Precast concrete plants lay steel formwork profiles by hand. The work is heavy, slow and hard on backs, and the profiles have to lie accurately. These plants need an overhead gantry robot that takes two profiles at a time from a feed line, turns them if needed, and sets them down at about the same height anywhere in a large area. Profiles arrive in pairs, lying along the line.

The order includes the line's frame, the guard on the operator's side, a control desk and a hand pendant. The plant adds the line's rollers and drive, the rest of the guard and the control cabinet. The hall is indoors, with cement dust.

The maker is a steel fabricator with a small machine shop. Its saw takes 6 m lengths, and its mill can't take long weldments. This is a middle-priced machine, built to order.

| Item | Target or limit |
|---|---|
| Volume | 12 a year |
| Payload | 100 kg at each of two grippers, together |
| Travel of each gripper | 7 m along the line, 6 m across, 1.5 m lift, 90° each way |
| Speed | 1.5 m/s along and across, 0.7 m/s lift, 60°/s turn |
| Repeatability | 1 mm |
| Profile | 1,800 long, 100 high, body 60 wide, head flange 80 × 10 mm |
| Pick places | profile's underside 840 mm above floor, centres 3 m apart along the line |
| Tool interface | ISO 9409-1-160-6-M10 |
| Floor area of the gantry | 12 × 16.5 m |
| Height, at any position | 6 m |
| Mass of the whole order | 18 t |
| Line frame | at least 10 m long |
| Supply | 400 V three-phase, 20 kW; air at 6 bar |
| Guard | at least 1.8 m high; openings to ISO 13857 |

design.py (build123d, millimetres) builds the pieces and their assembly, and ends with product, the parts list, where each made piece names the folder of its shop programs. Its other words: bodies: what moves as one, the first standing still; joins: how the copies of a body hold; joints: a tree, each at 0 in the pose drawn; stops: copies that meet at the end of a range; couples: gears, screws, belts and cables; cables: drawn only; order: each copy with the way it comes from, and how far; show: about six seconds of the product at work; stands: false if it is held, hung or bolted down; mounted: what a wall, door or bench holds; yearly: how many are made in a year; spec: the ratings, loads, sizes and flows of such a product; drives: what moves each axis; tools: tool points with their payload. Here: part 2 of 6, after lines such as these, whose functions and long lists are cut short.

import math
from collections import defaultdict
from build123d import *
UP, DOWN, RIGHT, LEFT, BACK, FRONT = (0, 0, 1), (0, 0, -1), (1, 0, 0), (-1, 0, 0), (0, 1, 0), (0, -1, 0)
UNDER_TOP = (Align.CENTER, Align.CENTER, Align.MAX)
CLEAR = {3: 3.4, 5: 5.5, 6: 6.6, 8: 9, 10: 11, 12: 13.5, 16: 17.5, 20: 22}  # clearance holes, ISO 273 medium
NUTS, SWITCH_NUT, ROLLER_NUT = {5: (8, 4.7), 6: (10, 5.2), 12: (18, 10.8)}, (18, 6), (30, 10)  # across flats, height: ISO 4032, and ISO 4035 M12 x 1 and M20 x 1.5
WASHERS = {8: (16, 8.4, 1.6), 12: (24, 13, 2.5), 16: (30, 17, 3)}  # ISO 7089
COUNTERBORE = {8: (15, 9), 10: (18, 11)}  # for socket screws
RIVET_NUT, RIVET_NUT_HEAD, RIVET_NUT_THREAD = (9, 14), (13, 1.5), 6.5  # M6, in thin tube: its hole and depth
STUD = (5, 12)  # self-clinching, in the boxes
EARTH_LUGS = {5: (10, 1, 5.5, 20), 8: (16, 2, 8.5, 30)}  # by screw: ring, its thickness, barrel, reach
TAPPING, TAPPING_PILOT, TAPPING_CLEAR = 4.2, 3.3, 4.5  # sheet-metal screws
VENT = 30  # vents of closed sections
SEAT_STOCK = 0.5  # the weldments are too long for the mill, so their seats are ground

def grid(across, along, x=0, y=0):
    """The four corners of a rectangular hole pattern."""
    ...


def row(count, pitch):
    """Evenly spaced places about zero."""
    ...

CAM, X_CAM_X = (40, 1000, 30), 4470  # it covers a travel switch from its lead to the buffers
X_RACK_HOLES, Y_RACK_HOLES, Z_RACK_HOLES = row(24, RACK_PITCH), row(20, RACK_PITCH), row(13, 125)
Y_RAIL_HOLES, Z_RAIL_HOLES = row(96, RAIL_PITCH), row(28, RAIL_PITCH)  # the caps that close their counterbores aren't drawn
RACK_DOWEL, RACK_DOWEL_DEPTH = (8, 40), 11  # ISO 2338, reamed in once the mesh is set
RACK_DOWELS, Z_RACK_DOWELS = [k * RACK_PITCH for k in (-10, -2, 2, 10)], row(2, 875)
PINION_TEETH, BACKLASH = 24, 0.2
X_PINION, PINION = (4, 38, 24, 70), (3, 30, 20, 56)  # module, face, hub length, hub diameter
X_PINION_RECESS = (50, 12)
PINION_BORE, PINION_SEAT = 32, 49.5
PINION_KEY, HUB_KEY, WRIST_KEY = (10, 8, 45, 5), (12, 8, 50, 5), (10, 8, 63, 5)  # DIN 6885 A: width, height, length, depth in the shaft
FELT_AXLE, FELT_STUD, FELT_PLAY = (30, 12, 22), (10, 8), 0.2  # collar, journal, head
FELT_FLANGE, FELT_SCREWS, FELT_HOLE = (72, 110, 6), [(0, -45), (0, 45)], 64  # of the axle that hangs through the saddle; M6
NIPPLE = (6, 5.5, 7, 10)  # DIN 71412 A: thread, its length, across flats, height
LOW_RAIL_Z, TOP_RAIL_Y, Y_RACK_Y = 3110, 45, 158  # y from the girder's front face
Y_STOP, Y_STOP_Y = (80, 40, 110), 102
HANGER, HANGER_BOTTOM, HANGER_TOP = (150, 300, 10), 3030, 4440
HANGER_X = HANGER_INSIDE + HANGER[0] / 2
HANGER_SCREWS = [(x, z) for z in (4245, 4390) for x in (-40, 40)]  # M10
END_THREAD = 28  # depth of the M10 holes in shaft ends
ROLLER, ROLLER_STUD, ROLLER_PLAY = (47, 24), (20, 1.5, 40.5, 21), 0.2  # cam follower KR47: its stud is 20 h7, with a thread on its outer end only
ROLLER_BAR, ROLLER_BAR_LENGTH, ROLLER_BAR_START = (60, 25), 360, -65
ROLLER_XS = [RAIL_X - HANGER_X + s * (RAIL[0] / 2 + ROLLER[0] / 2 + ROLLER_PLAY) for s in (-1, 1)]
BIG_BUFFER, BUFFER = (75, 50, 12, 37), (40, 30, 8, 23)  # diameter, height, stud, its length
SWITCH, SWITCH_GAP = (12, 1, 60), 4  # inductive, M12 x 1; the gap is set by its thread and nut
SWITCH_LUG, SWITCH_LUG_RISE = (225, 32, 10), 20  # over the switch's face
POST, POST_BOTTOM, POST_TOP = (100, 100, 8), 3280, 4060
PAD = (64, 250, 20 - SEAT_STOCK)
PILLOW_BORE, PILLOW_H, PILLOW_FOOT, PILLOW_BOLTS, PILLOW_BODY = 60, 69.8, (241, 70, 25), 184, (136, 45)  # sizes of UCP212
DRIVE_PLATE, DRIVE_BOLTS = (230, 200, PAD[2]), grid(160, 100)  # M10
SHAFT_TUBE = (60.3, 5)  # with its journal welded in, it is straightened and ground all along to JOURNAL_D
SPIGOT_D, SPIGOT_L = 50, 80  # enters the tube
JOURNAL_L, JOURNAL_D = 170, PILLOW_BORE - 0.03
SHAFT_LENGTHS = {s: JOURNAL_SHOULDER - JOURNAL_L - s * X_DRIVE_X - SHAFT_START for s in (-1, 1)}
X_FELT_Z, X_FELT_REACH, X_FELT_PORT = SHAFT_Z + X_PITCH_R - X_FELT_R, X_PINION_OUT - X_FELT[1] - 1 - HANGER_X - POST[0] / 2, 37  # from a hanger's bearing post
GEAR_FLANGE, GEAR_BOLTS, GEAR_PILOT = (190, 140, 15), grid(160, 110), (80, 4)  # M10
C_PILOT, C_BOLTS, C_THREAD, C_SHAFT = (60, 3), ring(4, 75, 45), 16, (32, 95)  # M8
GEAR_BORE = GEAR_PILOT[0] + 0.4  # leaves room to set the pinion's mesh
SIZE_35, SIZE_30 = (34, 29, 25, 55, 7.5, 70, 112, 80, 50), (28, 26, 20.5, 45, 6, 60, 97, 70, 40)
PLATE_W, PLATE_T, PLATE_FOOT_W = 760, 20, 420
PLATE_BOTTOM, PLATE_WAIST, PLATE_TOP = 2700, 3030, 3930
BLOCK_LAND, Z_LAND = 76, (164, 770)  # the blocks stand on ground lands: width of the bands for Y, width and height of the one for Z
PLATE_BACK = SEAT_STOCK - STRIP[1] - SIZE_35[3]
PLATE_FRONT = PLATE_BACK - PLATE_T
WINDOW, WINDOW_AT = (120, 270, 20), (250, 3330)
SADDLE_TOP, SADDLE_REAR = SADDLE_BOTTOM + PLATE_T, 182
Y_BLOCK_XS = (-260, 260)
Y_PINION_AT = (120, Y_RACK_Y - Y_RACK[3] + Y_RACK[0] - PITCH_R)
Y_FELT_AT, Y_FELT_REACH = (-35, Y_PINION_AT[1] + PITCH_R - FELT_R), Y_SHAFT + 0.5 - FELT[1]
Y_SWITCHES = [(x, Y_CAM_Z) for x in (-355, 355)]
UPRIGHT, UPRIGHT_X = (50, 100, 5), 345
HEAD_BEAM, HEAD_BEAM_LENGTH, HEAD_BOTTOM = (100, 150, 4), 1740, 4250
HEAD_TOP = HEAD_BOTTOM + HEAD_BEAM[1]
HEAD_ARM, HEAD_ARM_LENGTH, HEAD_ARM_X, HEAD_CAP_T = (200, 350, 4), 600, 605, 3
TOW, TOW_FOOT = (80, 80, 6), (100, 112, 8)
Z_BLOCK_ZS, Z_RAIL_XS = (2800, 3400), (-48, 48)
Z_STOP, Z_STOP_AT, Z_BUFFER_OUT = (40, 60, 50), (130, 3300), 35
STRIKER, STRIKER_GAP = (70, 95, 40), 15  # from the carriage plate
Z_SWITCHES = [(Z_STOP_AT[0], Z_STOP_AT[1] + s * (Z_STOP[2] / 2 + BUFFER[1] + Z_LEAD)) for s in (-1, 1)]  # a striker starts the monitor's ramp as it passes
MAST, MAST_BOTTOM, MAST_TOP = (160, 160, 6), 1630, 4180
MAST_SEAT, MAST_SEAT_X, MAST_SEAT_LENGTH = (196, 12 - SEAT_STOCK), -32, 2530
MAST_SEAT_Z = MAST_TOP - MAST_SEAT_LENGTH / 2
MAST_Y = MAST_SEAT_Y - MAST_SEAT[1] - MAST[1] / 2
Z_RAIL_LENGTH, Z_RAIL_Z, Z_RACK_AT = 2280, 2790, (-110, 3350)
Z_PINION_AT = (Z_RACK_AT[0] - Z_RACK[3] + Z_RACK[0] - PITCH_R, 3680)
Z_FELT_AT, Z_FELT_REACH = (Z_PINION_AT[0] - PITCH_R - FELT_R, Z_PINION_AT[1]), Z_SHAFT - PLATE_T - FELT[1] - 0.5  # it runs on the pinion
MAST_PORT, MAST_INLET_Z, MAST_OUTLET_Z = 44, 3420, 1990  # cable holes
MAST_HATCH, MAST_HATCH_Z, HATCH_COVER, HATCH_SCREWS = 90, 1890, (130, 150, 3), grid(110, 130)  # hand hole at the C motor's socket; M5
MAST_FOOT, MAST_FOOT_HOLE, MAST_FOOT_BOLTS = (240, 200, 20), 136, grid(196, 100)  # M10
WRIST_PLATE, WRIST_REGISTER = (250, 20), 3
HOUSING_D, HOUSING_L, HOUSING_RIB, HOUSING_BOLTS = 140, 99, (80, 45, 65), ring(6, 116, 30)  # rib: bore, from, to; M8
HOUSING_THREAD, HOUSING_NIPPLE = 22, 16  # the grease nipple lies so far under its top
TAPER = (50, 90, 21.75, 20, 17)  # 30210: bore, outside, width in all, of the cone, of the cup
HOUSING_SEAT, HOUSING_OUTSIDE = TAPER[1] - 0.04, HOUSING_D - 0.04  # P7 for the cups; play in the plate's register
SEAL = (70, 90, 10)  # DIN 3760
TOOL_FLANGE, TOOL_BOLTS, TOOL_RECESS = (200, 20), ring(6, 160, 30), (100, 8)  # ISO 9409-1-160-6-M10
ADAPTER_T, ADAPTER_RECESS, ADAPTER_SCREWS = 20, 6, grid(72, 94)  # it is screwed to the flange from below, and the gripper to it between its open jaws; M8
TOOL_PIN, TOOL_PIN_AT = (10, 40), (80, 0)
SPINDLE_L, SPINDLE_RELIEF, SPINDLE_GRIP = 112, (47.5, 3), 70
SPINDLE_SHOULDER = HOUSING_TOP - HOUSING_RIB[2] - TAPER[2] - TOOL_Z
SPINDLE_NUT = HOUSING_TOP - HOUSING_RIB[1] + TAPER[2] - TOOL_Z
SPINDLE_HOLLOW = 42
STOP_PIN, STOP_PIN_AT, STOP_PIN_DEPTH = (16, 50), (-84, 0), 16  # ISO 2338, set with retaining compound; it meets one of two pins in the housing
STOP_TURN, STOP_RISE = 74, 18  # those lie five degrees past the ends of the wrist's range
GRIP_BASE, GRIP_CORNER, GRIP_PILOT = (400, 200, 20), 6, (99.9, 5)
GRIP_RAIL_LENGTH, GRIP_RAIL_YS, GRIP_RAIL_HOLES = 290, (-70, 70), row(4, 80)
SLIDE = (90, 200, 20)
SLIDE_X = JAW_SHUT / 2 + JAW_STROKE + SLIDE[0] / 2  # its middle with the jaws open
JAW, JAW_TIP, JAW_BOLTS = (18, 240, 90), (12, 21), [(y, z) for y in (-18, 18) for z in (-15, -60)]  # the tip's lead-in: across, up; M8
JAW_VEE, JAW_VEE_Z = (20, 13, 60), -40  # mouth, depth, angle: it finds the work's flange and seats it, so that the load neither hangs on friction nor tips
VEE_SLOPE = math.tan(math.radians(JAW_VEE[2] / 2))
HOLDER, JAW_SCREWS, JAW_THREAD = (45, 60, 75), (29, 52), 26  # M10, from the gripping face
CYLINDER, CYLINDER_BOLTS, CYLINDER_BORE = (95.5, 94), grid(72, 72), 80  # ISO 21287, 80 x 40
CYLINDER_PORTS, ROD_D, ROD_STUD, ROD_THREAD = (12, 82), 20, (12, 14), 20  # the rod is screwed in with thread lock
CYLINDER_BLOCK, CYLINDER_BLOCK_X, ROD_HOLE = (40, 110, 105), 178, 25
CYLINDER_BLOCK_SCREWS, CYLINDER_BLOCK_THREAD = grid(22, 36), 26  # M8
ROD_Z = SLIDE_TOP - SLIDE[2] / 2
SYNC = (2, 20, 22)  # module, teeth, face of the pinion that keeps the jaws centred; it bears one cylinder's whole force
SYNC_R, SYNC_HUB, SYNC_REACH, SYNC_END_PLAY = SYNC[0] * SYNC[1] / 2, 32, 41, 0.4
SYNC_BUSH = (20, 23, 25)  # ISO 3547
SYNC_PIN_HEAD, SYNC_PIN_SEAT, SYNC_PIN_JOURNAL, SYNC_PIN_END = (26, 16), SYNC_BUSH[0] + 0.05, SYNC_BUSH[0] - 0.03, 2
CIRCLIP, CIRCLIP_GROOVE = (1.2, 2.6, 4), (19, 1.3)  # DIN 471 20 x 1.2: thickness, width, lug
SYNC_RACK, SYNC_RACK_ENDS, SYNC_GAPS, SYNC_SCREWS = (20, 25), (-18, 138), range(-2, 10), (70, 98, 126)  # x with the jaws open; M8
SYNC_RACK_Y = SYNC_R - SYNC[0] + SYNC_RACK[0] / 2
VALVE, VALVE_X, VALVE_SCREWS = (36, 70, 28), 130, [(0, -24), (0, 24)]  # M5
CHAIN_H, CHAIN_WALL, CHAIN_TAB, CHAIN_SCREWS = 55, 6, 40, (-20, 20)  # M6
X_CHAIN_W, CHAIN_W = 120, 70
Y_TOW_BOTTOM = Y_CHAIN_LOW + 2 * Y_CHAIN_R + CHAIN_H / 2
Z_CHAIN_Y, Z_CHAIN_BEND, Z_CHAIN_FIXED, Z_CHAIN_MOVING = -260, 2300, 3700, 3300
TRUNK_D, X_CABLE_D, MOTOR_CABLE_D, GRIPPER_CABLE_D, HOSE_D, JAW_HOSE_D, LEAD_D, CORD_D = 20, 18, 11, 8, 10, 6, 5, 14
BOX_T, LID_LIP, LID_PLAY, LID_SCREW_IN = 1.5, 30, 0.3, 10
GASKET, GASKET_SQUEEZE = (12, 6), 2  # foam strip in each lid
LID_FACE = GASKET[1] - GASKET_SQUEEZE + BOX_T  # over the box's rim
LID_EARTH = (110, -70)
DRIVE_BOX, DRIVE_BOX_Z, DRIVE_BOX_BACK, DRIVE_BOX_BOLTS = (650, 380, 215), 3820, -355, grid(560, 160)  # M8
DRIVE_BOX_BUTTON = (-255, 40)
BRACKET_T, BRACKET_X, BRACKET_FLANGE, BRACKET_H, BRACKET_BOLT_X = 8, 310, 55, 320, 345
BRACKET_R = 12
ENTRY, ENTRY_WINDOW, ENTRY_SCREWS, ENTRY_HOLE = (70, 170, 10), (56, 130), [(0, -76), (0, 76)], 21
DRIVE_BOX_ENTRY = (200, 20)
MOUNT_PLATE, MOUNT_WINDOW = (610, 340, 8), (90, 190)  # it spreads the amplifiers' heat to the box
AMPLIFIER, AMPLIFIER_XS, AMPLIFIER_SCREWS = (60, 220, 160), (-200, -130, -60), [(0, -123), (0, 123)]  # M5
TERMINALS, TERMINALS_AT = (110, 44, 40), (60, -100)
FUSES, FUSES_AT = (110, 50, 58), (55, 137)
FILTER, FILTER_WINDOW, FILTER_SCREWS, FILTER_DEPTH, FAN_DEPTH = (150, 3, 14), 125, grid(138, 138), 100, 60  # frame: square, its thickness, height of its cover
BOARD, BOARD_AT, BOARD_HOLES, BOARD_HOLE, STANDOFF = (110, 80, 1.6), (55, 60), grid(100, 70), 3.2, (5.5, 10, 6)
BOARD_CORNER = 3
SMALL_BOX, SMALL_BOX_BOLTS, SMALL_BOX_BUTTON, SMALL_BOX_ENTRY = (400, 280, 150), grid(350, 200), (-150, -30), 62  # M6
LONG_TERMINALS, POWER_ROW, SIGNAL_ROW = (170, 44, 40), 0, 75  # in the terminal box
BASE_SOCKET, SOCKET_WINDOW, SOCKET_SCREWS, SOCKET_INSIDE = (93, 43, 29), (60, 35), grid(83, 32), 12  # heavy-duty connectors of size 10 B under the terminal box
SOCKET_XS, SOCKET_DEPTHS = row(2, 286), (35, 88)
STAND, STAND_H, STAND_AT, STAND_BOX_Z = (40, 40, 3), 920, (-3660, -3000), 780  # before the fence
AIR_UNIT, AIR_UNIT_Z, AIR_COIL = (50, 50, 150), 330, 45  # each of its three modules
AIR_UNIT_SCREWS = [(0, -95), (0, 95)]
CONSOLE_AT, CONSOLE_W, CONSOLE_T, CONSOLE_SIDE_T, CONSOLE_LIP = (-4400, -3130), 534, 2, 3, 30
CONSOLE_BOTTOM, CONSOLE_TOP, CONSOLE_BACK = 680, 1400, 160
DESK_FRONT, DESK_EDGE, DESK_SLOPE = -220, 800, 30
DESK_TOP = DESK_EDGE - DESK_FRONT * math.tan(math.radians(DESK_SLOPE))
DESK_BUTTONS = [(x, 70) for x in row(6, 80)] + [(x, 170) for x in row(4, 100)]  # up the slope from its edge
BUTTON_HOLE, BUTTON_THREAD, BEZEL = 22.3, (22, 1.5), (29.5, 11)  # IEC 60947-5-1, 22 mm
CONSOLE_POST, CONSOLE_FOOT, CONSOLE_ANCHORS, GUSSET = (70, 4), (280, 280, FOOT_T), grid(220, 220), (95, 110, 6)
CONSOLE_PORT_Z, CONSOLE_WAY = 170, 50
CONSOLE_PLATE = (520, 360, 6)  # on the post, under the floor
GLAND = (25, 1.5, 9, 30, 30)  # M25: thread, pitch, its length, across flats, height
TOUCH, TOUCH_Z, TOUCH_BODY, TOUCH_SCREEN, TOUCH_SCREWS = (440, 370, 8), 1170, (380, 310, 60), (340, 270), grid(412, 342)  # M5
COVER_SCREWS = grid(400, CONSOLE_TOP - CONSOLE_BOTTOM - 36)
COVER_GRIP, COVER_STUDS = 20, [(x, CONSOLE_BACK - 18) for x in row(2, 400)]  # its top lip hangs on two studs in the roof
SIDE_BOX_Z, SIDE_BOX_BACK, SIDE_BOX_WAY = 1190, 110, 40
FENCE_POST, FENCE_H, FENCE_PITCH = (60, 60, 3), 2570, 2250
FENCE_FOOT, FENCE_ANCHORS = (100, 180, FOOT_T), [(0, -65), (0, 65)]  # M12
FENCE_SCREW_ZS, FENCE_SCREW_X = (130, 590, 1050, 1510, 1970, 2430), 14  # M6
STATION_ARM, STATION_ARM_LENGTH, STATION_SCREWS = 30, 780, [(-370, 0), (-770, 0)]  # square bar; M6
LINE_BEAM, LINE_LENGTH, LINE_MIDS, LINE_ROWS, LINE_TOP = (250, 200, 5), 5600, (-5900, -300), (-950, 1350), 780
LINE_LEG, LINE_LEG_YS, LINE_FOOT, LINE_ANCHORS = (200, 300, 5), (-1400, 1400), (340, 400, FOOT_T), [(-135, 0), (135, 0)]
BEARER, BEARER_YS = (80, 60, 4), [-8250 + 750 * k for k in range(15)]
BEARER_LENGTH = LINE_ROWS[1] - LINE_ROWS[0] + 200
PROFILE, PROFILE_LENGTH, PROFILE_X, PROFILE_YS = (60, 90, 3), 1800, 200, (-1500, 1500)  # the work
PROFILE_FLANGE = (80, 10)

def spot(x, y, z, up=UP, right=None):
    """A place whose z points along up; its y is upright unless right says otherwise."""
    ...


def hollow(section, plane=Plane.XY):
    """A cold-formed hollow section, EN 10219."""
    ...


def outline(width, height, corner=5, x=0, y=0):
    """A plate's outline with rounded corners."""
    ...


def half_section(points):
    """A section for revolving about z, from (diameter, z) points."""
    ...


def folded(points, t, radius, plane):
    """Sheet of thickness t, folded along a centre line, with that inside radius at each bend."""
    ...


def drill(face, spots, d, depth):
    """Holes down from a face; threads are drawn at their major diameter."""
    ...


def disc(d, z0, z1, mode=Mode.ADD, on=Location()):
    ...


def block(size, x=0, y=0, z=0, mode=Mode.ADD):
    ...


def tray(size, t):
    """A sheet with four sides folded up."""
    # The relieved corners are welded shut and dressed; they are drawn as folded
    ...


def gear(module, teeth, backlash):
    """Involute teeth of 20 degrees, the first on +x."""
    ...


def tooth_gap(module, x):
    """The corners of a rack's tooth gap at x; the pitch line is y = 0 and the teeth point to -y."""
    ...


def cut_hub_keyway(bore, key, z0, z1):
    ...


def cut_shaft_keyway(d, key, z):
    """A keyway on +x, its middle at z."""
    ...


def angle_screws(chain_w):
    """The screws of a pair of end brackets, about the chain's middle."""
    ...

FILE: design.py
def make_switch_lug():
    """Its end at x = 0 is welded to a hanger."""
    with BuildPart() as part:
        block(SWITCH_LUG, x=SWITCH_LUG[0] / 2)
        drill(Pos(Z=SWITCH_LUG[2]), [(X_CAM_X - HANGER_X - HANGER[0] / 2, 0)], SWITCH[0], SWITCH_LUG[2])
    return part.part


def make_roller_bar():
    with BuildPart() as part:
        Box(ROLLER_BAR_LENGTH, *ROLLER_BAR)
        start = -ROLLER_BAR_LENGTH / 2 - ROLLER_BAR_START
        drill(spot(start, -ROLLER_BAR[0] / 2, 0, FRONT), [(x, 0) for x, _ in HANGER_SCREWS[:2]], CLEAR[10], ROLLER_BAR[0])
        drill(Pos(start, 0, ROLLER_BAR[1] / 2), [(x, 0) for x in ROLLER_XS], ROLLER_STUD[0], ROLLER_BAR[1])
    return part.part


def make_bearing_post():
    with BuildPart() as part:
        extrude(hollow(POST), POST_TOP - POST_BOTTOM)
        drill(spot(POST[0] / 2, 0, X_FELT_Z - POST_BOTTOM, RIGHT), [(0, 0)], FELT_STUD[0], POST[2])
    return part.part


def make_bearing_pad():
    with BuildPart() as part:
        extrude(outline(*PAD[:2]), PAD[2])
        drill(Pos(Z=PAD[2]), [(0, y) for y in row(2, PILLOW_BOLTS)], 16, PAD[2])
    return part.part


def make_drive_plate():
    with BuildPart() as part:
        extrude(outline(*DRIVE_PLATE[:2], 10), DRIVE_PLATE[2])
        drill(Pos(Z=DRIVE_PLATE[2]), DRIVE_BOLTS, CLEAR[10], DRIVE_PLATE[2])
    return part.part


def shaft_tube(length):
    with BuildPart() as part:
        disc(JOURNAL_D, 0, length)
        disc(SHAFT_TUBE[0] - 2 * SHAFT_TUBE[1], 0, length, Mode.SUBTRACT)
    return part.part


def make_long_cross_shaft():
    return shaft_tube(SHAFT_LENGTHS[-1])


def make_short_cross_shaft():
    return shaft_tube(SHAFT_LENGTHS[1])


def make_shaft_journal():
    end = JOURNAL_L + PINION_SEAT
    with BuildPart() as part:
        revolve(half_section([(0, -SPIGOT_L), (SPIGOT_D - 2, -SPIGOT_L), (SPIGOT_D, 1 - SPIGOT_L), (SPIGOT_D, 0), (JOURNAL_D, 0), (JOURNAL_D, JOURNAL_L - 1), (JOURNAL_D - 2, JOURNAL_L),
                              (PINION_BORE, JOURNAL_L), (PINION_BORE, end - 0.5), (PINION_BORE - 1, end), (0, end)]), Axis.Z)
        drill(Pos(Z=end), [(0, 0)], 10, END_THREAD)
        cut_shaft_keyway(PINION_BORE, PINION_KEY, JOURNAL_L + PINION_SEAT / 2)
    return part.part


def pinion(size, recess=None):
    """The hub's end lies on z = 0, the teeth at the far end."""
    module, face, hub, hub_d = size
    with BuildPart() as part:
        revolve(half_section([(0, 0), (hub_d - 2, 0), (hub_d, 1), (hub_d, hub), (0, hub)]), Axis.Z)
        extrude(Pos(Z=hub) * gear(module, PINION_TEETH, BACKLASH), face, dir=UP)
        revolve(half_section([(0, 0), (PINION_BORE + 2, 0), (PINION_BORE, 1), (PINION_BORE, hub + face), (0, hub + face)]), Axis.Z, mode=Mode.SUBTRACT)
        if recess:
            disc(recess[0], hub + face - recess[1], hub + face, Mode.SUBTRACT)
        cut_hub_keyway(PINION_BORE, PINION_KEY, 0, hub + face)
    return part.part


def make_runway_pinion():
    return pinion(X_PINION, X_PINION_RECESS)


def make_pinion():
    return pinion(PINION)


# ======================================== carriage ========================================
LOW_BLOCK_SCREWS = [p for x in Y_BLOCK_XS for p in grid(SIZE_35[8], SIZE_35[8], x, LOW_RAIL_Z)]
TOP_BLOCK_SCREWS = [p for x in Y_BLOCK_XS for p in grid(SIZE_35[8], SIZE_35[8], x, TOP_RAIL_Y)]
Z_BLOCK_SCREWS = [p for x in Z_RAIL_XS for z in Z_BLOCK_ZS for p in grid(SIZE_30[8], SIZE_30[8], x, z)]
BRACKET_SCREWS = [(math.copysign(BRACKET_BOLT_X, x), DRIVE_BOX_Z + y) for x, y in DRIVE_BOX_BOLTS]
BUFFER_THREAD = 28


def make_carriage_plate():
    half, foot = PLATE_W / 2, PLATE_FOOT_W / 2
    waist, top = PLATE_WAIST - PLATE_BOTTOM, PLATE_TOP - PLATE_BOTTOM
    face = Pos(0, -PLATE_BOTTOM, PLATE_T)
    with BuildPart() as part:
        with BuildSketch() as shape:
            Polygon((-foot, 0), (foot, 0), (half, waist), (half, top), (-half, top), (-half, waist), align=None)
            fillet(shape.vertices(), 10)
            with Locations([(s * WINDOW_AT[0], WINDOW_AT[1] - PLATE_BOTTOM) for s in (-1, 1)]):
                RectangleRounded(*WINDOW, mode=Mode.SUBTRACT)
        extrude(amount=PLATE_T)
        block((PLATE_W, BLOCK_LAND, SEAT_STOCK), y=LOW_RAIL_Z - PLATE_BOTTOM, mode=Mode.SUBTRACT)
        block((*Z_LAND, SEAT_STOCK), y=Z_LAND[1] / 2, z=PLATE_T - SEAT_STOCK, mode=Mode.SUBTRACT)
        drill(face, LOW_BLOCK_SCREWS + Z_BLOCK_SCREWS, CLEAR[8], PLATE_T)
        drill(face, BRACKET_SCREWS, 8, PLATE_T)
        drill(face, Y_SWITCHES + Z_SWITCHES, SWITCH[0], PLATE_T)
        drill(face, [Z_FELT_AT], FELT_STUD[0], PLATE_T)
        drill(face, [Z_PINION_AT], GEAR_BORE, PLATE_T)
        drill(face * Pos(*Z_PINION_AT), GEAR_BOLTS, 10, PLATE_T)
    return part.part


def make_saddle():
    with BuildPart() as part:
        extrude(outline(PLATE_W, SADDLE_REAR - PLATE_BACK, 3, y=(SADDLE_REAR + PLATE_BACK) / 2), PLATE_T)
        block((PLATE_W, BLOCK_LAND, SEAT_STOCK), y=TOP_RAIL_Y, mode=Mode.SUBTRACT)
        face = Pos(Z=PLATE_T)
        drill(face, TOP_BLOCK_SCREWS, CLEAR[8], PLATE_T)
        drill(face, [Y_FELT_AT], FELT_HOLE, PLATE_T)
        drill(face * Pos(*Y_FELT_AT), FELT_SCREWS, 6, PLATE_T)
        drill(face, [Y_PINION_AT], GEAR_BORE, PLATE_T)
        drill(face * Pos(*Y_PINION_AT), GEAR_BOLTS, 10, PLATE_T)
        for side, way in ((-1, LEFT), (1, RIGHT)):
            drill(spot(side * PLATE_W / 2, Y_STOP_Y, PLATE_T / 2, way), [(0, 0)], BUFFER[2], BUFFER_THREAD)
    return part.part


def make_head_upright():
    with BuildPart() as part:
        extrude(hollow(UPRIGHT), HEAD_BOTTOM - SADDLE_TOP)
        drill(spot(0, UPRIGHT[1] / 2, 60, BACK), [(0, 0)], VENT / 2, UPRIGHT[2])
    return part.part


def make_head_beam():
    with BuildPart() as part:
        extrude(hollow(HEAD_BEAM, Plane.YZ), HEAD_BEAM_LENGTH / 2, both=True)
    return part.part


def make_head_arm():
    with BuildPart() as part:
        extrude(hollow(HEAD_ARM, Plane.YZ), HEAD_ARM_LENGTH / 2, both=True)
        drill(spot(HEAD_ARM_LENGTH / 2 - 60, 0, -HEAD_ARM[1] / 2, DOWN), [(0, 0)], VENT / 2, HEAD_ARM[2])
    return part.part


def make_head_arm_cap():
    with BuildPart() as part:
        extrude(outline(HEAD_ARM[0] - HEAD_ARM[2], HEAD_ARM[1] - HEAD_ARM[2], 1.5 * HEAD_ARM[2]), HEAD_CAP_T)
    return part.part


def make_tow_hanger():
    with BuildPart() as part:
        extrude(hollow(TOW), HEAD_TOP - Y_TOW_BOTTOM - TOW_FOOT[2])
    return part.part


def make_tow_foot():
    with BuildPart() as part:
        extrude(outline(*TOW_FOOT[:2]), TOW_FOOT[2])
        drill(Pos(Z=TOW_FOOT[2]), angle_screws(CHAIN_W), 6, TOW_FOOT[2])
    return part.part


def make_mast_stop():
    with BuildPart() as part:
        Box(*Z_STOP)
        drill(Pos(0, Z_STOP[1] / 2 - Z_BUFFER_OUT, Z_STOP[2] / 2), [(0, 0)], BUFFER[2], Z_STOP[2])
    return part.part


BRACKET_DEPTH = PLATE_FRONT - DRIVE_BOX_BACK


def make_box_bracket():
    """Its web lies on z = 0; x runs from the carriage plate to the box."""
    half = BRACKET_T / 2
    with BuildPart() as part:
        extrude(folded([(half, BRACKET_FLANGE + BRACKET_T), (half, half), (BRACKET_DEPTH - half, half), (BRACKET_DEPTH - half, -BRACKET_FLANGE)], BRACKET_T, BRACKET_R, Plane.XZ), BRACKET_H / 2, both=True)
        heights = [(y, 0) for _, y in DRIVE_BOX_BOLTS[:2]]
        drill(spot(0, 0, BRACKET_BOLT_X - BRACKET_X, LEFT), heights, CLEAR[8], BRACKET_T)
        drill(spot(BRACKET_DEPTH, 0, DRIVE_BOX_BOLTS[-1][0] - BRACKET_X, RIGHT), heights, 8, BRACKET_T)
        for side in (-1, 1):
            drill(Pos(PLATE_FRONT - Z_CHAIN_Y, side * (DRIVE_BOX_Z - Z_CHAIN_FIXED), BRACKET_T), [(y, x) for x, y in angle_screws(CHAIN_W)], 6, BRACKET_T)
    return part.part


def lid_screws(size):
    """The screws through a lid's lip into its box: two above and two below."""
    width, height, depth = size
    return [spot(x, s * (height / 2 + LID_PLAY + BOX_T), depth + LID_FACE - LID_LIP + LID_SCREW_IN, (0, s, 0)) for s in (-1, 1) for x in row(2, width - 100)]


def cut_window(face, size, screws):
    """An opening in a box's wall, with the screws of what covers it."""
    with BuildSketch(Plane(face)) as window:
        RectangleRounded(*size, 3)
    extrude(window.sketch, -BOX_T, mode=Mode.SUBTRACT)
    drill(face, screws, TAPPING_PILOT, BOX_T)


def lug_screws(size, x=0, y=0):
    """The two screws of a terminal strip or fuse block."""
    return [(x + u, y) for u in row(2, size[0] + 16)]


DRIVE_BOX_ENTRY_FACE = spot(*DRIVE_BOX_ENTRY, 0, DOWN)
SMALL_BOX_ENTRY_FACE = spot(0, -SMALL_BOX[1] / 2, SMALL_BOX_ENTRY, FRONT, UP)
FAN_FACE, OUTLET_FACE = spot(DRIVE_BOX[0] / 2, 0, FILTER_DEPTH, RIGHT), spot(AMPLIFIER_XS[1], DRIVE_BOX[1] / 2, FILTER_DEPTH, BACK)
SOCKET_FACES = [spot(x, -SMALL_BOX[1] / 2, depth, FRONT) for depth in SOCKET_DEPTHS for x in SOCKET_XS]
TERMINAL_BOX_STUDS = [p for y in (POWER_ROW, SIGNAL_ROW) for p in lug_screws(LONG_TERMINALS, 0, y)]
DRIVE_BOX_EARTH, SMALL_BOX_EARTH = spot(120, -DRIVE_BOX[1] / 2, 60, BACK, RIGHT), Pos(120, 20)  # earth studs, on the outer face and pointing in


def make_drive_box():
    with BuildPart() as part:
        add(tray(DRIVE_BOX, BOX_T))
        drill(Pos(Z=BOX_T), DRIVE_BOX_BOLTS, CLEAR[8], BOX_T)
        drill(DRIVE_BOX_EARTH * Pos(Z=BOX_T), [(0, 0)], STUD[0], BOX_T)
        cut_window(DRIVE_BOX_ENTRY_FACE, ENTRY_WINDOW, ENTRY_SCREWS)
        for face in (FAN_FACE, OUTLET_FACE):
            cut_window(face, (FILTER_WINDOW, FILTER_WINDOW), FILTER_SCREWS)
        for screw in lid_screws(DRIVE_BOX):
            drill(screw, [(0, 0)], TAPPING_PILOT, 3 * BOX_T)
    return part.part


def small_shell(studs):
    with BuildPart() as part:
        add(tray(SMALL_BOX, BOX_T))
        drill(Pos(Z=BOX_T), studs, STUD[0], BOX_T)
        drill(SMALL_BOX_EARTH * Pos(Z=BOX_T), [(0, 0)], STUD[0], BOX_T)
        cut_window(SMALL_BOX_ENTRY_FACE, ENTRY_WINDOW, ENTRY_SCREWS)
        for screw in lid_screws(SMALL_BOX):
            drill(screw, [(0, 0)], TAPPING_PILOT, 3 * BOX_T)
    return part.part


def make_small_box():
    return small_shell(lug_screws(TERMINALS))


def make_terminal_box():
    with BuildPart() as part:
        add(small_shell(TERMINAL_BOX_STUDS))
        drill(Pos(Z=BOX_T), SMALL_BOX_BOLTS, CLEAR[6], BOX_T)
        for face in SOCKET_FACES:
            cut_window(face, SOCKET_WINDOW, SOCKET_SCREWS)
    return part.part


def lid_place(size):
    return spot(0, 0, size[2] + LID_FACE, DOWN)


def lid(size, button):
    grown = 2 * (BOX_T + LID_PLAY)
    to_lid = lid_place(size).inverse()
    with BuildPart() as part:
        add(tray((size[0] + grown, size[1] + grown, LID_LIP), BOX_T))
        drill(to_lid * Pos(Z=size[2] + LID_FACE), [button], BUTTON_HOLE, BOX_T)
        drill(to_lid * Pos(Z=size[2] + LID_FACE), [LID_EARTH], STUD[0], BOX_T)
        for screw in lid_screws(size):
            drill(to_lid * screw, [(0, 0)], TAPPING_CLEAR, BOX_T)
    return part.part


def make_drive_box_lid():
    return lid(DRIVE_BOX, DRIVE_BOX_BUTTON)


def make_small_box_lid():
    return lid(SMALL_BOX, SMALL_BOX_BUTTON)


def make_mounting_plate():
    t = MOUNT_PLATE[2]
    with BuildPart() as part:
        extrude(outline(*MOUNT_PLATE[:2]), t)
        extrude(outline(*MOUNT_WINDOW, 8, *DRIVE_BOX_ENTRY), t, mode=Mode.SUBTRACT)
        drill(Pos(Z=t), DRIVE_BOX_BOLTS, CLEAR[8], t)
        for x in AMPLIFIER_XS:
            drill(Pos(x, 0, t), AMPLIFIER_SCREWS, 5, t)
        drill(Pos(Z=t), lug_screws(TERMINALS, *TERMINALS_AT) + lug_screws(FUSES, *FUSES_AT), 5, t)
        drill(Pos(*BOARD_AT, t), BOARD_HOLES, 3, t)
    return part.part


def make_interface_board():
    with BuildPart() as part:
        extrude(outline(*BOARD[:2], BOARD_CORNER), BOARD[2])
        drill(Pos(Z=BOARD[2]), BOARD_HOLES, BOARD_HOLE, BOARD[2])
    return part.part


# ======================================== mast, wrist and gripper ========================================
MAST_INLET = spot(MAST[0] / 2, Z_CHAIN_Y - MAST_Y, MAST_INLET_Z - MAST_BOTTOM, RIGHT)
MAST_OUTLET = spot(0, -MAST[1] / 2, MAST_OUTLET_Z - MAST_BOTTOM, FRONT)
HATCH_FACE = spot(MAST[0] / 2, 0, MAST_HATCH_Z - MAST_BOTTOM, RIGHT)


def make_mast():
    with BuildPart() as part:
        extrude(hollow(MAST), MAST_TOP - MAST_BOTTOM)
        for face in (MAST_INLET, MAST_OUTLET):
            drill(face, [(0, 0)], MAST_PORT, MAST[2])
        drill(MAST_INLET * Pos(0, Z_CHAIN_MOVING - MAST_INLET_Z), [(x, 0) for x in CHAIN_SCREWS], 6, MAST[2])
        drill(HATCH_FACE, [(0, 0)], MAST_HATCH, MAST[2])
        drill(HATCH_FACE, HATCH_SCREWS, 5, MAST[2])
    return part.part


def make_hatch_cover():
    with BuildPart() as part:
        extrude(outline(*HATCH_COVER[:2], 8), HATCH_COVER[2])
        drill(Pos(Z=HATCH_COVER[2]), HATCH_SCREWS, CLEAR[5], HATCH_COVER[2])
    return part.part


MAST_SEAT_SCREWS = {"rails": [(x, Z_RAIL_Z + z) for x in Z_RAIL_XS for z in Z_RAIL_HOLES], "rack": [(Z_RACK_AT[0], Z_RACK_AT[1] + z) for z in Z_RACK_HOLES]}
MAST_SEAT_DOWELS = [(Z_RACK_AT[1] + z - MAST_SEAT_Z, Z_RACK_AT[0] - MAST_SEAT_X) for z in Z_RACK_DOWELS]


def make_mast_seat():
    """Lies along x, which is upright in the mast."""
    with BuildPart() as part:
        block((MAST_SEAT_LENGTH, *MAST_SEAT))
        drill(Pos(Z=MAST_SEAT[1]), [(z - MAST_SEAT_Z, x - MAST_SEAT_X) for x, z in sum(MAST_SEAT_SCREWS.values(), [])], 8, MAST_SEAT[1])
        drill(Pos(Z=MAST_SEAT[1]), MAST_SEAT_DOWELS, RACK_DOWEL[0], MAST_SEAT[1])
    return part.part


def make_striker():
    with BuildPart() as part:
        block(STRIKER)
    return part.part


def make_mast_foot():
    with BuildPart() as part:
        extrude(outline(*MAST_FOOT[:2], 15), MAST_FOOT[2])
        drill(Pos(Z=MAST_FOOT[2]), [(0, 0)], MAST_FOOT_HOLE, MAST_FOOT[2])
        drill(Pos(Z=MAST_FOOT[2]), MAST_FOOT_BOLTS, CLEAR[10], MAST_FOOT[2])
    return part.part


def make_wrist_plate():
    d, t = WRIST_PLATE
    with BuildPart() as part:
        revolve(half_section([(HOUSING_D + 1, 0), (d - 2, 0), (d, 1), (d, t - 1), (d - 2, t), (C_PILOT[0] + 1, t), (C_PILOT[0], t - 0.5), (C_PILOT[0], WRIST_REGISTER),
                              (HOUSING_D, WRIST_REGISTER), (HOUSING_D, 0.5)]), Axis.Z)
        drill(Pos(Z=t), MAST_FOOT_BOLTS, 10, t)
        drill(Pos(Z=t), HOUSING_BOLTS, CLEAR[8], t)
        drill(Pos(Z=t), C_BOLTS, CLEAR[8], t)
    return part.part


STOP_FACES = [Rot(0, 0, s * STOP_TURN) * spot(HOUSING_OUTSIDE / 2, 0, STOP_RISE - HOUSING_L, RIGHT) for s in (-1, 1)]
NIPPLE_FACE = spot(-HOUSING_OUTSIDE / 2, 0, -HOUSING_NIPPLE, LEFT)


def make_wrist_housing():
    """Hangs down from z = 0."""
    seat, (rib, start, end), d = HOUSING_SEAT, HOUSING_RIB, HOUSING_OUTSIDE
    with BuildPart() as part:
        revolve(half_section([(seat + 2, 0), (seat, -1), (seat, -start), (rib, -start), (rib, -end), (seat, -end), (seat, 1 - HOUSING_L), (seat + 2, -HOUSING_L),
                              (d - 4, -HOUSING_L), (d, 2 - HOUSING_L), (d, -0.5), (d - 1, 0)]), Axis.Z)
        drill(Location(), HOUSING_BOLTS, 8, HOUSING_THREAD)
        for face in STOP_FACES:
            drill(face, [(0, 0)], STOP_PIN[0], STOP_PIN_DEPTH)
        drill(NIPPLE_FACE, [(0, 0)], NIPPLE[0], d / 2)
    return part.part


def make_wrist_spindle():
    d, t = TOOL_FLANGE
    seat, (relief, wide), (recess, deep), bore = TAPER[0], SPINDLE_RELIEF, TOOL_RECESS, C_SHAFT[0]
    with BuildPart() as part:
        revolve(half_section([(recess + 1, 0), (d - 2, 0), (d, 1), (d, t - 1), (d - 2, t), (SEAL[0], t), (SEAL[0], SPINDLE_SHOULDER - 1), (SEAL[0] - 2, SPINDLE_SHOULDER), (seat, SPINDLE_SHOULDER),
                              (seat, SPINDLE_NUT - wide), (relief, SPINDLE_NUT - wide), (relief, SPINDLE_NUT), (seat, SPINDLE_NUT), (seat, SPINDLE_L - 1), (seat - 2, SPINDLE_L),
                              (bore + 1, SPINDLE_L), (bore, SPINDLE_L - 0.5), (bore, SPINDLE_L - SPINDLE_GRIP), (SPINDLE_HOLLOW, SPINDLE_L - SPINDLE_GRIP), (SPINDLE_HOLLOW, deep), (recess, deep), (recess, 0.5)]), Axis.Z)
        cut_hub_keyway(bore, WRIST_KEY, SPINDLE_L - SPINDLE_GRIP, SPINDLE_L)
        drill(Pos(Z=t), TOOL_BOLTS, 10, t)
        drill(Pos(Z=t), [TOOL_PIN_AT], TOOL_PIN[0], t)
        drill(Pos(Z=t), [STOP_PIN_AT], STOP_PIN[0], t)
    return part.part


def make_tool_adapter():
    """Its underside, which meets the gripper, is z = 0."""
    d, t, recess, (pilot, high), (wide, deep) = TOOL_FLANGE[0], ADAPTER_T, TOOL_RECESS[0], GRIP_PILOT, COUNTERBORE[10]
    with BuildPart() as part:
        revolve(half_section([(recess + 1, 0), (d - 2, 0), (d, 1), (d, t - 1), (d - 2, t), (pilot, t), (pilot, t + high - 0.5), (pilot - 1, t + high),
                              (SPINDLE_HOLLOW, t + high), (SPINDLE_HOLLOW, ADAPTER_RECESS), (recess, ADAPTER_RECESS), (recess, 0.5)]), Axis.Z)
        drill(Pos(Z=t), TOOL_BOLTS, CLEAR[10], t)
        drill(Pos(Z=deep), TOOL_BOLTS, wide, deep)
        drill(Pos(Z=t), ADAPTER_SCREWS, 8, t)
        drill(Pos(Z=t), [TOOL_PIN_AT], TOOL_PIN[0], t)
    return part.part


GRIP_RAIL_SCREWS = [(x, y) for y in GRIP_RAIL_YS for x in GRIP_RAIL_HOLES]
GRIP_BLOCK_SCREWS = [(s * CYLINDER_BLOCK_X + x, y) for s in (-1, 1) for x, y in CYLINDER_BLOCK_SCREWS]


def make_gripper_base():
    """Its top, which meets the adapter, is z = 0."""
    t = GRIP_BASE[2]
    with BuildPart() as part:
        extrude(outline(*GRIP_BASE[:2], GRIP_CORNER), -t)
        disc(GRIP_PILOT[0], 0, GRIP_PILOT[1])
        chamfer(part.edges().group_by(Axis.Z)[-1], 0.5)
        drill(Location(), ADAPTER_SCREWS, CLEAR[8], t)
        drill(Pos(Z=COUNTERBORE[8][1] - t), ADAPTER_SCREWS, *COUNTERBORE[8])
        drill(Location(), [TOOL_PIN_AT], TOOL_PIN[0], t)
        drill(Location(), GRIP_RAIL_SCREWS, 8, t)
        drill(Location(), GRIP_BLOCK_SCREWS, CLEAR[8], t)
        drill(Pos(VALVE_X, 0), VALVE_SCREWS, 5, t)
        drill(Pos(Z=GRIP_PILOT[1]), [(0, 0)], SYNC_BUSH[0], t + GRIP_PILOT[1])
    return part.part


SLIDE_SCREWS = [p for y in GRIP_RAIL_YS for p in grid(SIZE_30[8], SIZE_30[8], 0, y)]


def make_jaw_slide():
    with BuildPart() as part:
        block(SLIDE)
        face = Pos(Z=SLIDE[2])
        drill(face, SLIDE_SCREWS, CLEAR[8], SLIDE[2])
        drill(face, [(x - SLIDE[0] / 2, 0) for x in JAW_SCREWS], CLEAR[10], SLIDE[2])
        drill(face, [(x - SLIDE_X, SYNC_RACK_Y) for x in SYNC_SCREWS], 8, SLIDE[2])
        drill(spot(SLIDE[0] / 2, 0, SLIDE[2] / 2, RIGHT), [(0, 0)], ROD_STUD[0], ROD_THREAD)
    return part.part


def make_jaw():
    """The gripping face is x = 0, the top z = 0."""
    (t, wide, high), (mouth, deep, _) = JAW, JAW_VEE
    floor = mouth - 2 * deep * VEE_SLOPE
    with BuildPart() as part:
        with BuildSketch(Plane.XZ):
            Polygon((0, 0), (0, JAW_VEE_Z + mouth / 2), (deep, JAW_VEE_Z + floor / 2), (deep, JAW_VEE_Z - floor / 2), (0, JAW_VEE_Z - mouth / 2),
                    (0, JAW_TIP[1] - high), (JAW_TIP[0], -high), (t, -high), (t, 0), align=None)
        extrude(amount=wide / 2, both=True)
        drill(spot(t, 0, 0, RIGHT), JAW_BOLTS, 8, t)
    return part.part

def make_jaw_holder():
    """It stands behind the jaw, and has the same origin."""
    deep, _, high = HOLDER
    with BuildPart() as part:
        block(HOLDER, x=JAW[0] + deep / 2, z=-high)
        drill(Location(), [(x, 0) for x in JAW_SCREWS], 10, JAW_THREAD)
        drill(spot(JAW[0] + deep, 0, 0, RIGHT), JAW_BOLTS, CLEAR[8], deep)
    return part.part


def make_cylinder_block():
    """Hangs down from z = 0."""
    with BuildPart() as part:
        Box(*CYLINDER_BLOCK, align=UNDER_TOP)
        face = spot(CYLINDER_BLOCK[0] / 2, 0, ROD_Z + GRIP_BASE[2], RIGHT)
        drill(face, [(0, 0)], ROD_HOLE, CYLINDER_BLOCK[0])
        drill(face, CYLINDER_BOLTS, CLEAR[10], CYLINDER_BLOCK[0])
        drill(Location(), CYLINDER_BLOCK_SCREWS, 8, CYLINDER_BLOCK_THREAD)
    return part.part


def make_sync_rack():
    """The pitch line is y = 0."""
    module, (start, end), (wide, high) = SYNC[0], SYNC_RACK_ENDS, SYNC_RACK
    gaps = [p for k in SYNC_GAPS for p in tooth_gap(module, k * math.pi * module)]
    with BuildPart() as part:
        with BuildSketch():
            Polygon((start, -module), *gaps, (end, -module), (end, wide - module), (start, wide - module), align=None)
        extrude(amount=high)
        drill(Pos(Z=high), [(x, SYNC_RACK_Y - SYNC_R) for x in SYNC_SCREWS], CLEAR[8], high)
    return part.part


SYNC_LENGTH, SYNC_BACKLASH = SYNC_REACH - SYNC_END_PLAY, 0.15
SYNC_LOW = -GRIP_BASE[2] - SYNC_REACH


def make_sync_pinion():
    with BuildPart() as part:
        extrude(gear(SYNC[0], SYNC[1], SYNC_BACKLASH), SYNC[2], dir=UP)
        disc(SYNC_HUB, SYNC[2], SYNC_LENGTH)
        disc(SYNC_BUSH[1], 0, SYNC_LENGTH, Mode.SUBTRACT)
    return part.part


def make_sync_pin():
    """Pressed into the gripper base, whose top is z = 0; a circlip carries the pinion."""
    (head, high), top, seat, d = SYNC_PIN_HEAD, GRIP_PILOT[1], SYNC_PIN_SEAT, SYNC_PIN_JOURNAL
    (groove, wide), low = CIRCLIP_GROOVE, SYNC_LOW - CIRCLIP[0]
    end, lead = low - SYNC_PIN_END, -GRIP_BASE[2]
    with BuildPart() as part:
        revolve(half_section([(0, end), (d - 1, end), (d, end + 0.5), (d, low), (groove, low), (groove, low + wide), (d, low + wide), (d, lead - 1), (seat, lead), (seat, top),
                              (head, top), (head, top + high - 0.5), (head - 1, top + high), (0, top + high)]), Axis.Z)
    return part.part


# ======================================== console, stand, fence and line ========================================
def make_console_foot():
    with BuildPart() as part:
        extrude(outline(*CONSOLE_FOOT[:2], 20), CONSOLE_FOOT[2])
        drill(Pos(Z=CONSOLE_FOOT[2]), CONSOLE_ANCHORS, CLEAR[12], CONSOLE_FOOT[2])
    return part.part


def make_console_post():
    d, wall = CONSOLE_POST
    with BuildPart() as part:
        disc(d, 0, CONSOLE_BOTTOM - CONSOLE_PLATE[2] - CONSOLE_FOOT[2])
        disc(d - 2 * wall, 0, CONSOLE_BOTTOM, Mode.SUBTRACT)
        drill(spot(-d / 2, 0, CONSOLE_PORT_Z - CONSOLE_FOOT[2], LEFT), [(0, 0)], GLAND[0], d / 2)
    return part.part


def make_console_plate():
    with BuildPart() as part:
        extrude(outline(*CONSOLE_PLATE[:2], 20, y=(CONSOLE_BACK + DESK_FRONT) / 2), CONSOLE_PLATE[2])
        drill(Pos(Z=CONSOLE_PLATE[2]), [(0, 0)], CONSOLE_WAY, CONSOLE_PLATE[2])
    return part.part


def make_console_gusset():
    wide, high, t = GUSSET
    with BuildPart() as part:
        with BuildSketch():
            Polygon((8, 0), (wide, 0), (wide, 10), (10, high), (0, high), (0, 8), align=None)
        extrude(amount=t)
    return part.part


DESK_FACE = Pos(0, DESK_FRONT, DESK_EDGE) * Rot(DESK_SLOPE, 0, 0) * Pos(Z=CONSOLE_T / 2)
COVER_FACE = spot(0, CONSOLE_BACK, (CONSOLE_TOP + CONSOLE_BOTTOM) / 2, BACK)
TOUCH_FACE = spot(0, 0, TOUCH_Z, FRONT)


def make_console_floor():
    back, floor = CONSOLE_BACK - CONSOLE_T / 2, CONSOLE_BOTTOM + CONSOLE_T / 2
    with BuildPart() as part:
        extrude(folded([(back, floor + CONSOLE_LIP), (back, floor), (DESK_FRONT + CONSOLE_T / 2, floor)], CONSOLE_T, CONSOLE_T, Plane.YZ), CONSOLE_W / 2, both=True)
        drill(Pos(Z=CONSOLE_BOTTOM + CONSOLE_T), [(0, 0)], CONSOLE_WAY, CONSOLE_T)
        drill(COVER_FACE, [p for p in COVER_SCREWS if p[1] < 0], TAPPING_PILOT, CONSOLE_T)
    return part.part


def make_console_desk():
    end = DESK_FACE * Pos(0, -DESK_FRONT / math.cos(math.radians(DESK_SLOPE)) - 1, -CONSOLE_T / 2)
    with BuildPart() as part:
        extrude(folded([(DESK_FRONT, CONSOLE_BOTTOM), (DESK_FRONT, DESK_EDGE), (end.position.Y, end.position.Z)], CONSOLE_T, CONSOLE_T, Plane.YZ), CONSOLE_W / 2, both=True)
        drill(DESK_FACE, DESK_BUTTONS, BUTTON_HOLE, CONSOLE_T)
    return part.part


def make_console_front():
    half, top = CONSOLE_T / 2, CONSOLE_TOP - CONSOLE_T / 2
    with BuildPart() as part:
        extrude(folded([(half, DESK_TOP - 10), (half, top), (CONSOLE_BACK - half, top), (CONSOLE_BACK - half, top - CONSOLE_LIP)], CONSOLE_T, CONSOLE_T, Plane.YZ), CONSOLE_W / 2, both=True)
        with BuildSketch(Plane(TOUCH_FACE)):
            RectangleRounded(TOUCH_BODY[0] + 3, TOUCH_BODY[1] + 3, 2)
        extrude(amount=-CONSOLE_T, mode=Mode.SUBTRACT)
        drill(TOUCH_FACE, TOUCH_SCREWS, CLEAR[5], CONSOLE_T)
        drill(COVER_FACE, [p for p in COVER_SCREWS if p[1] > 0], TAPPING_PILOT, CONSOLE_T)
        drill(Pos(Z=CONSOLE_TOP), COVER_STUDS, STUD[0], CONSOLE_T)
    return part.part


def make_console_left_side():
    """x runs to the back, y up."""
    proud = 4
    with BuildPart() as part:
        with BuildSketch() as shape:
            Polygon((CONSOLE_BACK, CONSOLE_BOTTOM - proud), (CONSOLE_BACK, CONSOLE_TOP + proud), (-proud, CONSOLE_TOP + proud), (-proud, DESK_TOP + proud),
                    (DESK_FRONT - proud, DESK_EDGE + proud), (DESK_FRONT - proud, CONSOLE_BOTTOM - proud), align=None)
            fillet(shape.vertices(), proud)
        extrude(amount=CONSOLE_SIDE_T)
    return part.part


def make_console_right_side():
    with BuildPart() as part:
        add(make_console_left_side())
        drill(Pos(Z=CONSOLE_SIDE_T), [(SIDE_BOX_BACK - SMALL_BOX_ENTRY, SIDE_BOX_Z)], SIDE_BOX_WAY, CONSOLE_SIDE_T)
    return part.part


def make_console_cover():
    """A lip at the top lies on the roof; the one at the bottom is a grip to lift it by."""
    back, top, low = CONSOLE_BACK + CONSOLE_T / 2, CONSOLE_TOP + CONSOLE_T / 2, CONSOLE_BOTTOM + CONSOLE_T / 2
    with BuildPart() as part:
        extrude(folded([(back - CONSOLE_LIP, top), (back, top), (back, low), (back + COVER_GRIP, low)], CONSOLE_T, CONSOLE_T, Plane.YZ), CONSOLE_W / 2 - 1, both=True)
        drill(COVER_FACE * Pos(Z=CONSOLE_T), COVER_SCREWS, TAPPING_CLEAR, CONSOLE_T)
        drill(Pos(Z=CONSOLE_TOP + CONSOLE_T), COVER_STUDS, CLEAR[6], CONSOLE_T)
    return part.part


STAND_SCREWS = [(0, STAND_BOX_Z + y) for _, y in SMALL_BOX_BOLTS[:2]] + [(0, AIR_UNIT_Z + y) for _, y in AIR_UNIT_SCREWS]


def make_stand_leg():
    with BuildPart() as part:
        extrude(hollow(STAND), STAND_H - FENCE_FOOT[2])
        drill(spot(0, -STAND[1] / 2, -FENCE_FOOT[2], FRONT), STAND_SCREWS, RIVET_NUT[0], STAND[2])
    return part.part


def make_post_foot():
    with BuildPart() as part:
        extrude(outline(*FENCE_FOOT[:2], 10), FENCE_FOOT[2])
        drill(Pos(Z=FENCE_FOOT[2]), FENCE_ANCHORS, CLEAR[12], FENCE_FOOT[2])
    return part.part


FENCE_SCREWS = [(s * FENCE_SCREW_X, z) for s in (-1, 1) for z in FENCE_SCREW_ZS]


def make_fence_post():
    with BuildPart() as part:
        extrude(hollow(FENCE_POST), FENCE_H - FENCE_FOOT[2])
        drill(spot(0, FENCE_POST[1] / 2, -FENCE_FOOT[2], BACK), FENCE_SCREWS, RIVET_NUT[0], FENCE_POST[2])
    return part.part


def make_station_arm():
    """Its end at x = 0 is welded to a fence post."""
    with BuildPart() as part:
        Box(STATION_ARM_LENGTH, STATION_ARM, STATION_ARM, align=(Align.MIN, Align.CENTER, Align.CENTER))
        drill(spot(-FENCE_POST[0] / 2, STATION_ARM / 2, 0, BACK), STATION_SCREWS, CLEAR[6], STATION_ARM)
    return part.part


def make_line_foot():
    with BuildPart() as part:
        extrude(outline(*LINE_FOOT[:2], 15), LINE_FOOT[2])
        drill(Pos(Z=LINE_FOOT[2]), LINE_ANCHORS, CLEAR[12], LINE_FOOT[2])
    return part.part


def make_line_leg():
    with BuildPart() as part:
        extrude(hollow(LINE_LEG), LINE_TOP - LINE_BEAM[1] - LINE_FOOT[2])
        drill(spot(LINE_LEG[0] / 2, 0, 60, RIGHT), [(0, 0)], VENT / 2, LINE_LEG[2])
    return part.part


def make_line_beam():
    with BuildPart() as part:
        extrude(hollow(LINE_BEAM, Plane.YZ), LINE_LENGTH / 2 - 2, both=True)
    return part.part


def make_line_bearer():
    with BuildPart() as part:
        extrude(hollow(BEARER, Plane.YZ), BEARER_LENGTH / 2, both=True)
    return part.part


def make_formwork_profile():
    with BuildPart() as part:
        extrude(hollow(PROFILE, Plane.YZ), PROFILE_LENGTH / 2, both=True)
        block((PROFILE_LENGTH, *PROFILE_FLANGE), z=PROFILE[1] / 2)
    return part.part


# ======================================== bought: fasteners and machine elements ========================================
SOCKET_HEADS = {3: (5.5, 2.5), 5: (8.5, 4), 6: (10, 5), 8: (13, 6), 10: (16, 8)}  # ISO 4762: head, key
HEX_HEADS = {12: (18, 7.5), 16: (24, 10), 20: (30, 12.5), 24: (36, 15)}  # ISO 4017: across flats, height
BUTTON_HEADS = {10: (17.5, 5.5, 6)}  # ISO 7380: head, height, key


def hexagon(flats, z0, z1, mode=Mode.ADD):
    with BuildSketch(Plane.XY.offset(z0)) as shape:
        RegularPolygon(flats / 2, 6, major_radius=False)
    extrude(shape.sketch, z1 - z0, mode=mode)


def make_socket_screw(d, length):
    head, key = SOCKET_HEADS[d]
    with BuildPart() as part:
        revolve(half_section([(0, -length), (d - 0.8, -length), (d, 0.4 - length), (d, 0), (head, 0), (head, 0.9 * d), (head - 0.2 * d, d), (0, d)]), Axis.Z)
        hexagon(key, 0.45 * d, d, Mode.SUBTRACT)
    return part.part


def make_hex_bolt(d, length):
    flats, height = HEX_HEADS[d]
    with BuildPart() as part:
        revolve(half_section([(0, -length), (d - 1.2, -length), (d, 0.6 - length), (d, 0), (0, 0)]), Axis.Z)
        hexagon(flats, 0, height)
    return part.part


def make_button_screw(d, length):
    head, height, key = BUTTON_HEADS[d]
    with BuildPart() as part:
        revolve(half_section([(0, -length), (d - 1.2, -length), (d, 0.6 - length), (d, 0), (head, 0), (head, 0.15 * height), (0.85 * head, 0.55 * height), (1.3 * key, height), (0, height)]), Axis.Z)
        hexagon(key, 0.4 * height, height, Mode.SUBTRACT)
    return part.part


def make_tapping_screw():
    with BuildPart() as part:
        revolve(half_section([(0, -9.5), (1, -9.5), (TAPPING, -7), (TAPPING, 0), (8, 0), (8, 1.8), (5, 3.1), (0, 3.1)]), Axis.Z)
        for size in ((4, 0.9, 2), (0.9, 4, 2)):
            block(size, z=1.4, mode=Mode.SUBTRACT)
    return part.part


def make_nut(d, size=None):
    flats, height = size or NUTS[d]
    with BuildPart() as part:
        hexagon(flats, 0, height)
        disc(d, 0, height, Mode.SUBTRACT)
    return part.part


def make_washer(d):
    outside, bore, t = WASHERS[d]
    with BuildPart() as part:
        disc(outside, 0, t)
        disc(bore, 0, t, Mode.SUBTRACT)
    return part.part


def make_anchor(d, grip, sleeve=None):
    # The anchor's part in the floor is left out, and so are the shims and grout that level the plates
    flats, height = HEX_HEADS[d]
    with BuildPart() as part:
        disc(sleeve or d, -grip, 0)
        disc(2.2 * d, 0, d / 6)
        hexagon(flats, d / 6, d / 6 + height)
    return part.part


def make_dowel(size):
    d, length = size
    with BuildPart() as part:
        disc(d, 0, length)
        chamfer(part.edges().filter_by(GeomType.CIRCLE), d / 10)
    return part.part


def make_key(size):
    with BuildPart() as part:
        with BuildSketch():
            SlotOverall(size[2], size[0])
        extrude(amount=size[1])
    return part.part


def make_rivet_nut():
    (hole, deep), (head, t) = RIVET_NUT, RIVET_NUT_HEAD
    with BuildPart() as part:
        revolve(half_section([(6, -deep), (hole - 0.8, -deep), (hole, 0.4 - deep), (hole, 0), (head, 0), (head, t), (7.2, t), (7.2, RIVET_NUT_THREAD - deep), (6, RIVET_NUT_THREAD - deep)]), Axis.Z)
    return part.part


def make_clinch_stud():
    d, length = STUD
    with BuildPart() as part:
        revolve(half_section([(0, 0), (d, 0), (d, length - 0.6), (d - 1.2, length), (0, length)]), Axis.Z)
    return part.part


def make_earth_lug(d):
    """A ring on z = 0, its barrel toward +x."""
    ring_d, t, barrel, reach = EARTH_LUGS[d]
    with BuildPart() as part:
        disc(ring_d, 0, t)
        block((0.7 * reach, barrel, t), x=0.35 * reach)
        disc(barrel, 0.55 * reach, reach, on=spot(0, 0, barrel / 2 + t / 4, RIGHT))
        disc(d + 0.3, 0, t, Mode.SUBTRACT)
    return part.part


def make_sync_bush():
    bore, outside, length = SYNC_BUSH
    with BuildPart() as part:
        revolve(half_section([(bore, 0), (outside - 0.7, 0), (outside, 1), (outside, length - 1), (outside - 0.7, length), (bore, length)]), Axis.Z)
    return part.part


def make_circlip():
    (t, wide, lug), inner = CIRCLIP, CIRCLIP_GROOVE[0] / 2
    with BuildPart() as part:
        with BuildSketch():
            with Locations((0, 0.2 * wide)):
                Circle(inner + 0.8 * wide)
            Rectangle(3 * lug, inner + lug, align=(Align.CENTER, Align.MAX))
            Circle(inner + lug, mode=Mode.INTERSECT)
            Circle(inner, mode=Mode.SUBTRACT)
            Rectangle(lug, inner + lug, align=(Align.CENTER, Align.MAX), mode=Mode.SUBTRACT)
            with Locations([(s * lug, -inner - 1.3) for s in (-1, 1)]):
                Circle(1, mode=Mode.SUBTRACT)
        extrude(amount=t)
    return part.part


def make_standoff():
    flats, height, _ = STANDOFF
    with BuildPart() as part:
        hexagon(flats, 0, height)
        disc(3, -STANDOFF[2], 0)
        drill(Pos(Z=height), [(0, 0)], 3, STANDOFF[2])
    return part.part


def make_buffer(size):
    d, height, stud, length = size
    with BuildPart() as part:
        revolve(half_section([(0, -length), (stud, -length), (stud, 0), (d, 0), (d, 0.6 * height), (0.75 * d, height), (0, height)]), Axis.Z)
    return part.part


def make_grommet(hole, wall):
    with BuildPart() as part:
        revolve(half_section([(hole - 5, -wall - 2), (hole + 4, -wall - 2), (hole + 4, -wall), (hole, -wall), (hole, 0), (hole + 6, 0), (hole + 6, 2), (hole - 5, 2)]), Axis.Z)
    return part.part


def make_cable_gland():
    d, _, length, flats, high = GLAND
    with BuildPart() as part:
        disc(d, -length, high - 4)
        hexagon(flats, 0, 7)
        hexagon(flats, 13, high - 6)
        revolve(half_section([(0, high - 6), (flats, high - 6), (flats - 8, high), (0, high)]), Axis.Z)
        disc(CORD_D, -length, high, Mode.SUBTRACT)
    return part.part


def make_lid_gasket(size):
    """Drawn free; the box's rim presses into it."""
    wide, t = GASKET
    with BuildPart() as part:
        extrude(outline(size[0], size[1], 3), t)
        extrude(outline(size[0] - 2 * wide, size[1] - 2 * wide, 3), t, mode=Mode.SUBTRACT)
    return part.part


def make_tube_plug(section):
    width, _, wall = section
    with BuildPart() as part:
        extrude(outline(width, width, 2 * wall), 5)
        extrude(outline(width - 2 * wall, width - 2 * wall, wall), -18)
        extrude(outline(width - 4 * wall, width - 4 * wall, wall), -18, mode=Mode.SUBTRACT)
    return part.part


def make_rack(size, holes, dowels):
    """Lies on z = 0 along x, its screws on y = 0, the teeth toward -y."""
    module, teeth, square, hole_in, screw = size
    pitch_line, half = module - hole_in, teeth * math.pi * module / 2
    gaps = [(x, y + pitch_line) for at in row(teeth, math.pi * module) for x, y in tooth_gap(module, at)]
    with BuildPart() as part:
        with BuildSketch():
            Polygon((-half, -hole_in), *gaps, (half, -hole_in), (half, square - hole_in), (-half, square - hole_in), align=None)
        extrude(amount=square)
        with Locations([(x, 0, square) for x in holes]):
            CounterBoreHole(CLEAR[screw] / 2, COUNTERBORE[screw][0] / 2, COUNTERBORE[screw][1], square)
        drill(Pos(Z=square), [(x, 0) for x in dowels], RACK_DOWEL[0], square)
    return part.part


def rail_section(size, play=0):
    w, h, n = size[0] / 2 + play, size[1], size[2] / 2 + play
    side = [(w, -play), (w, 0.45 * h), (n, 0.58 * h), (n, 0.68 * h), (w, 0.8 * h), (w, 0.95 * h + play), (w - 0.05 * h, h + play)]
    with BuildSketch(Plane.YZ) as shape:
        Polygon(*side, *[(-y, z) for y, z in side[::-1]], align=None)
    return shape.sketch
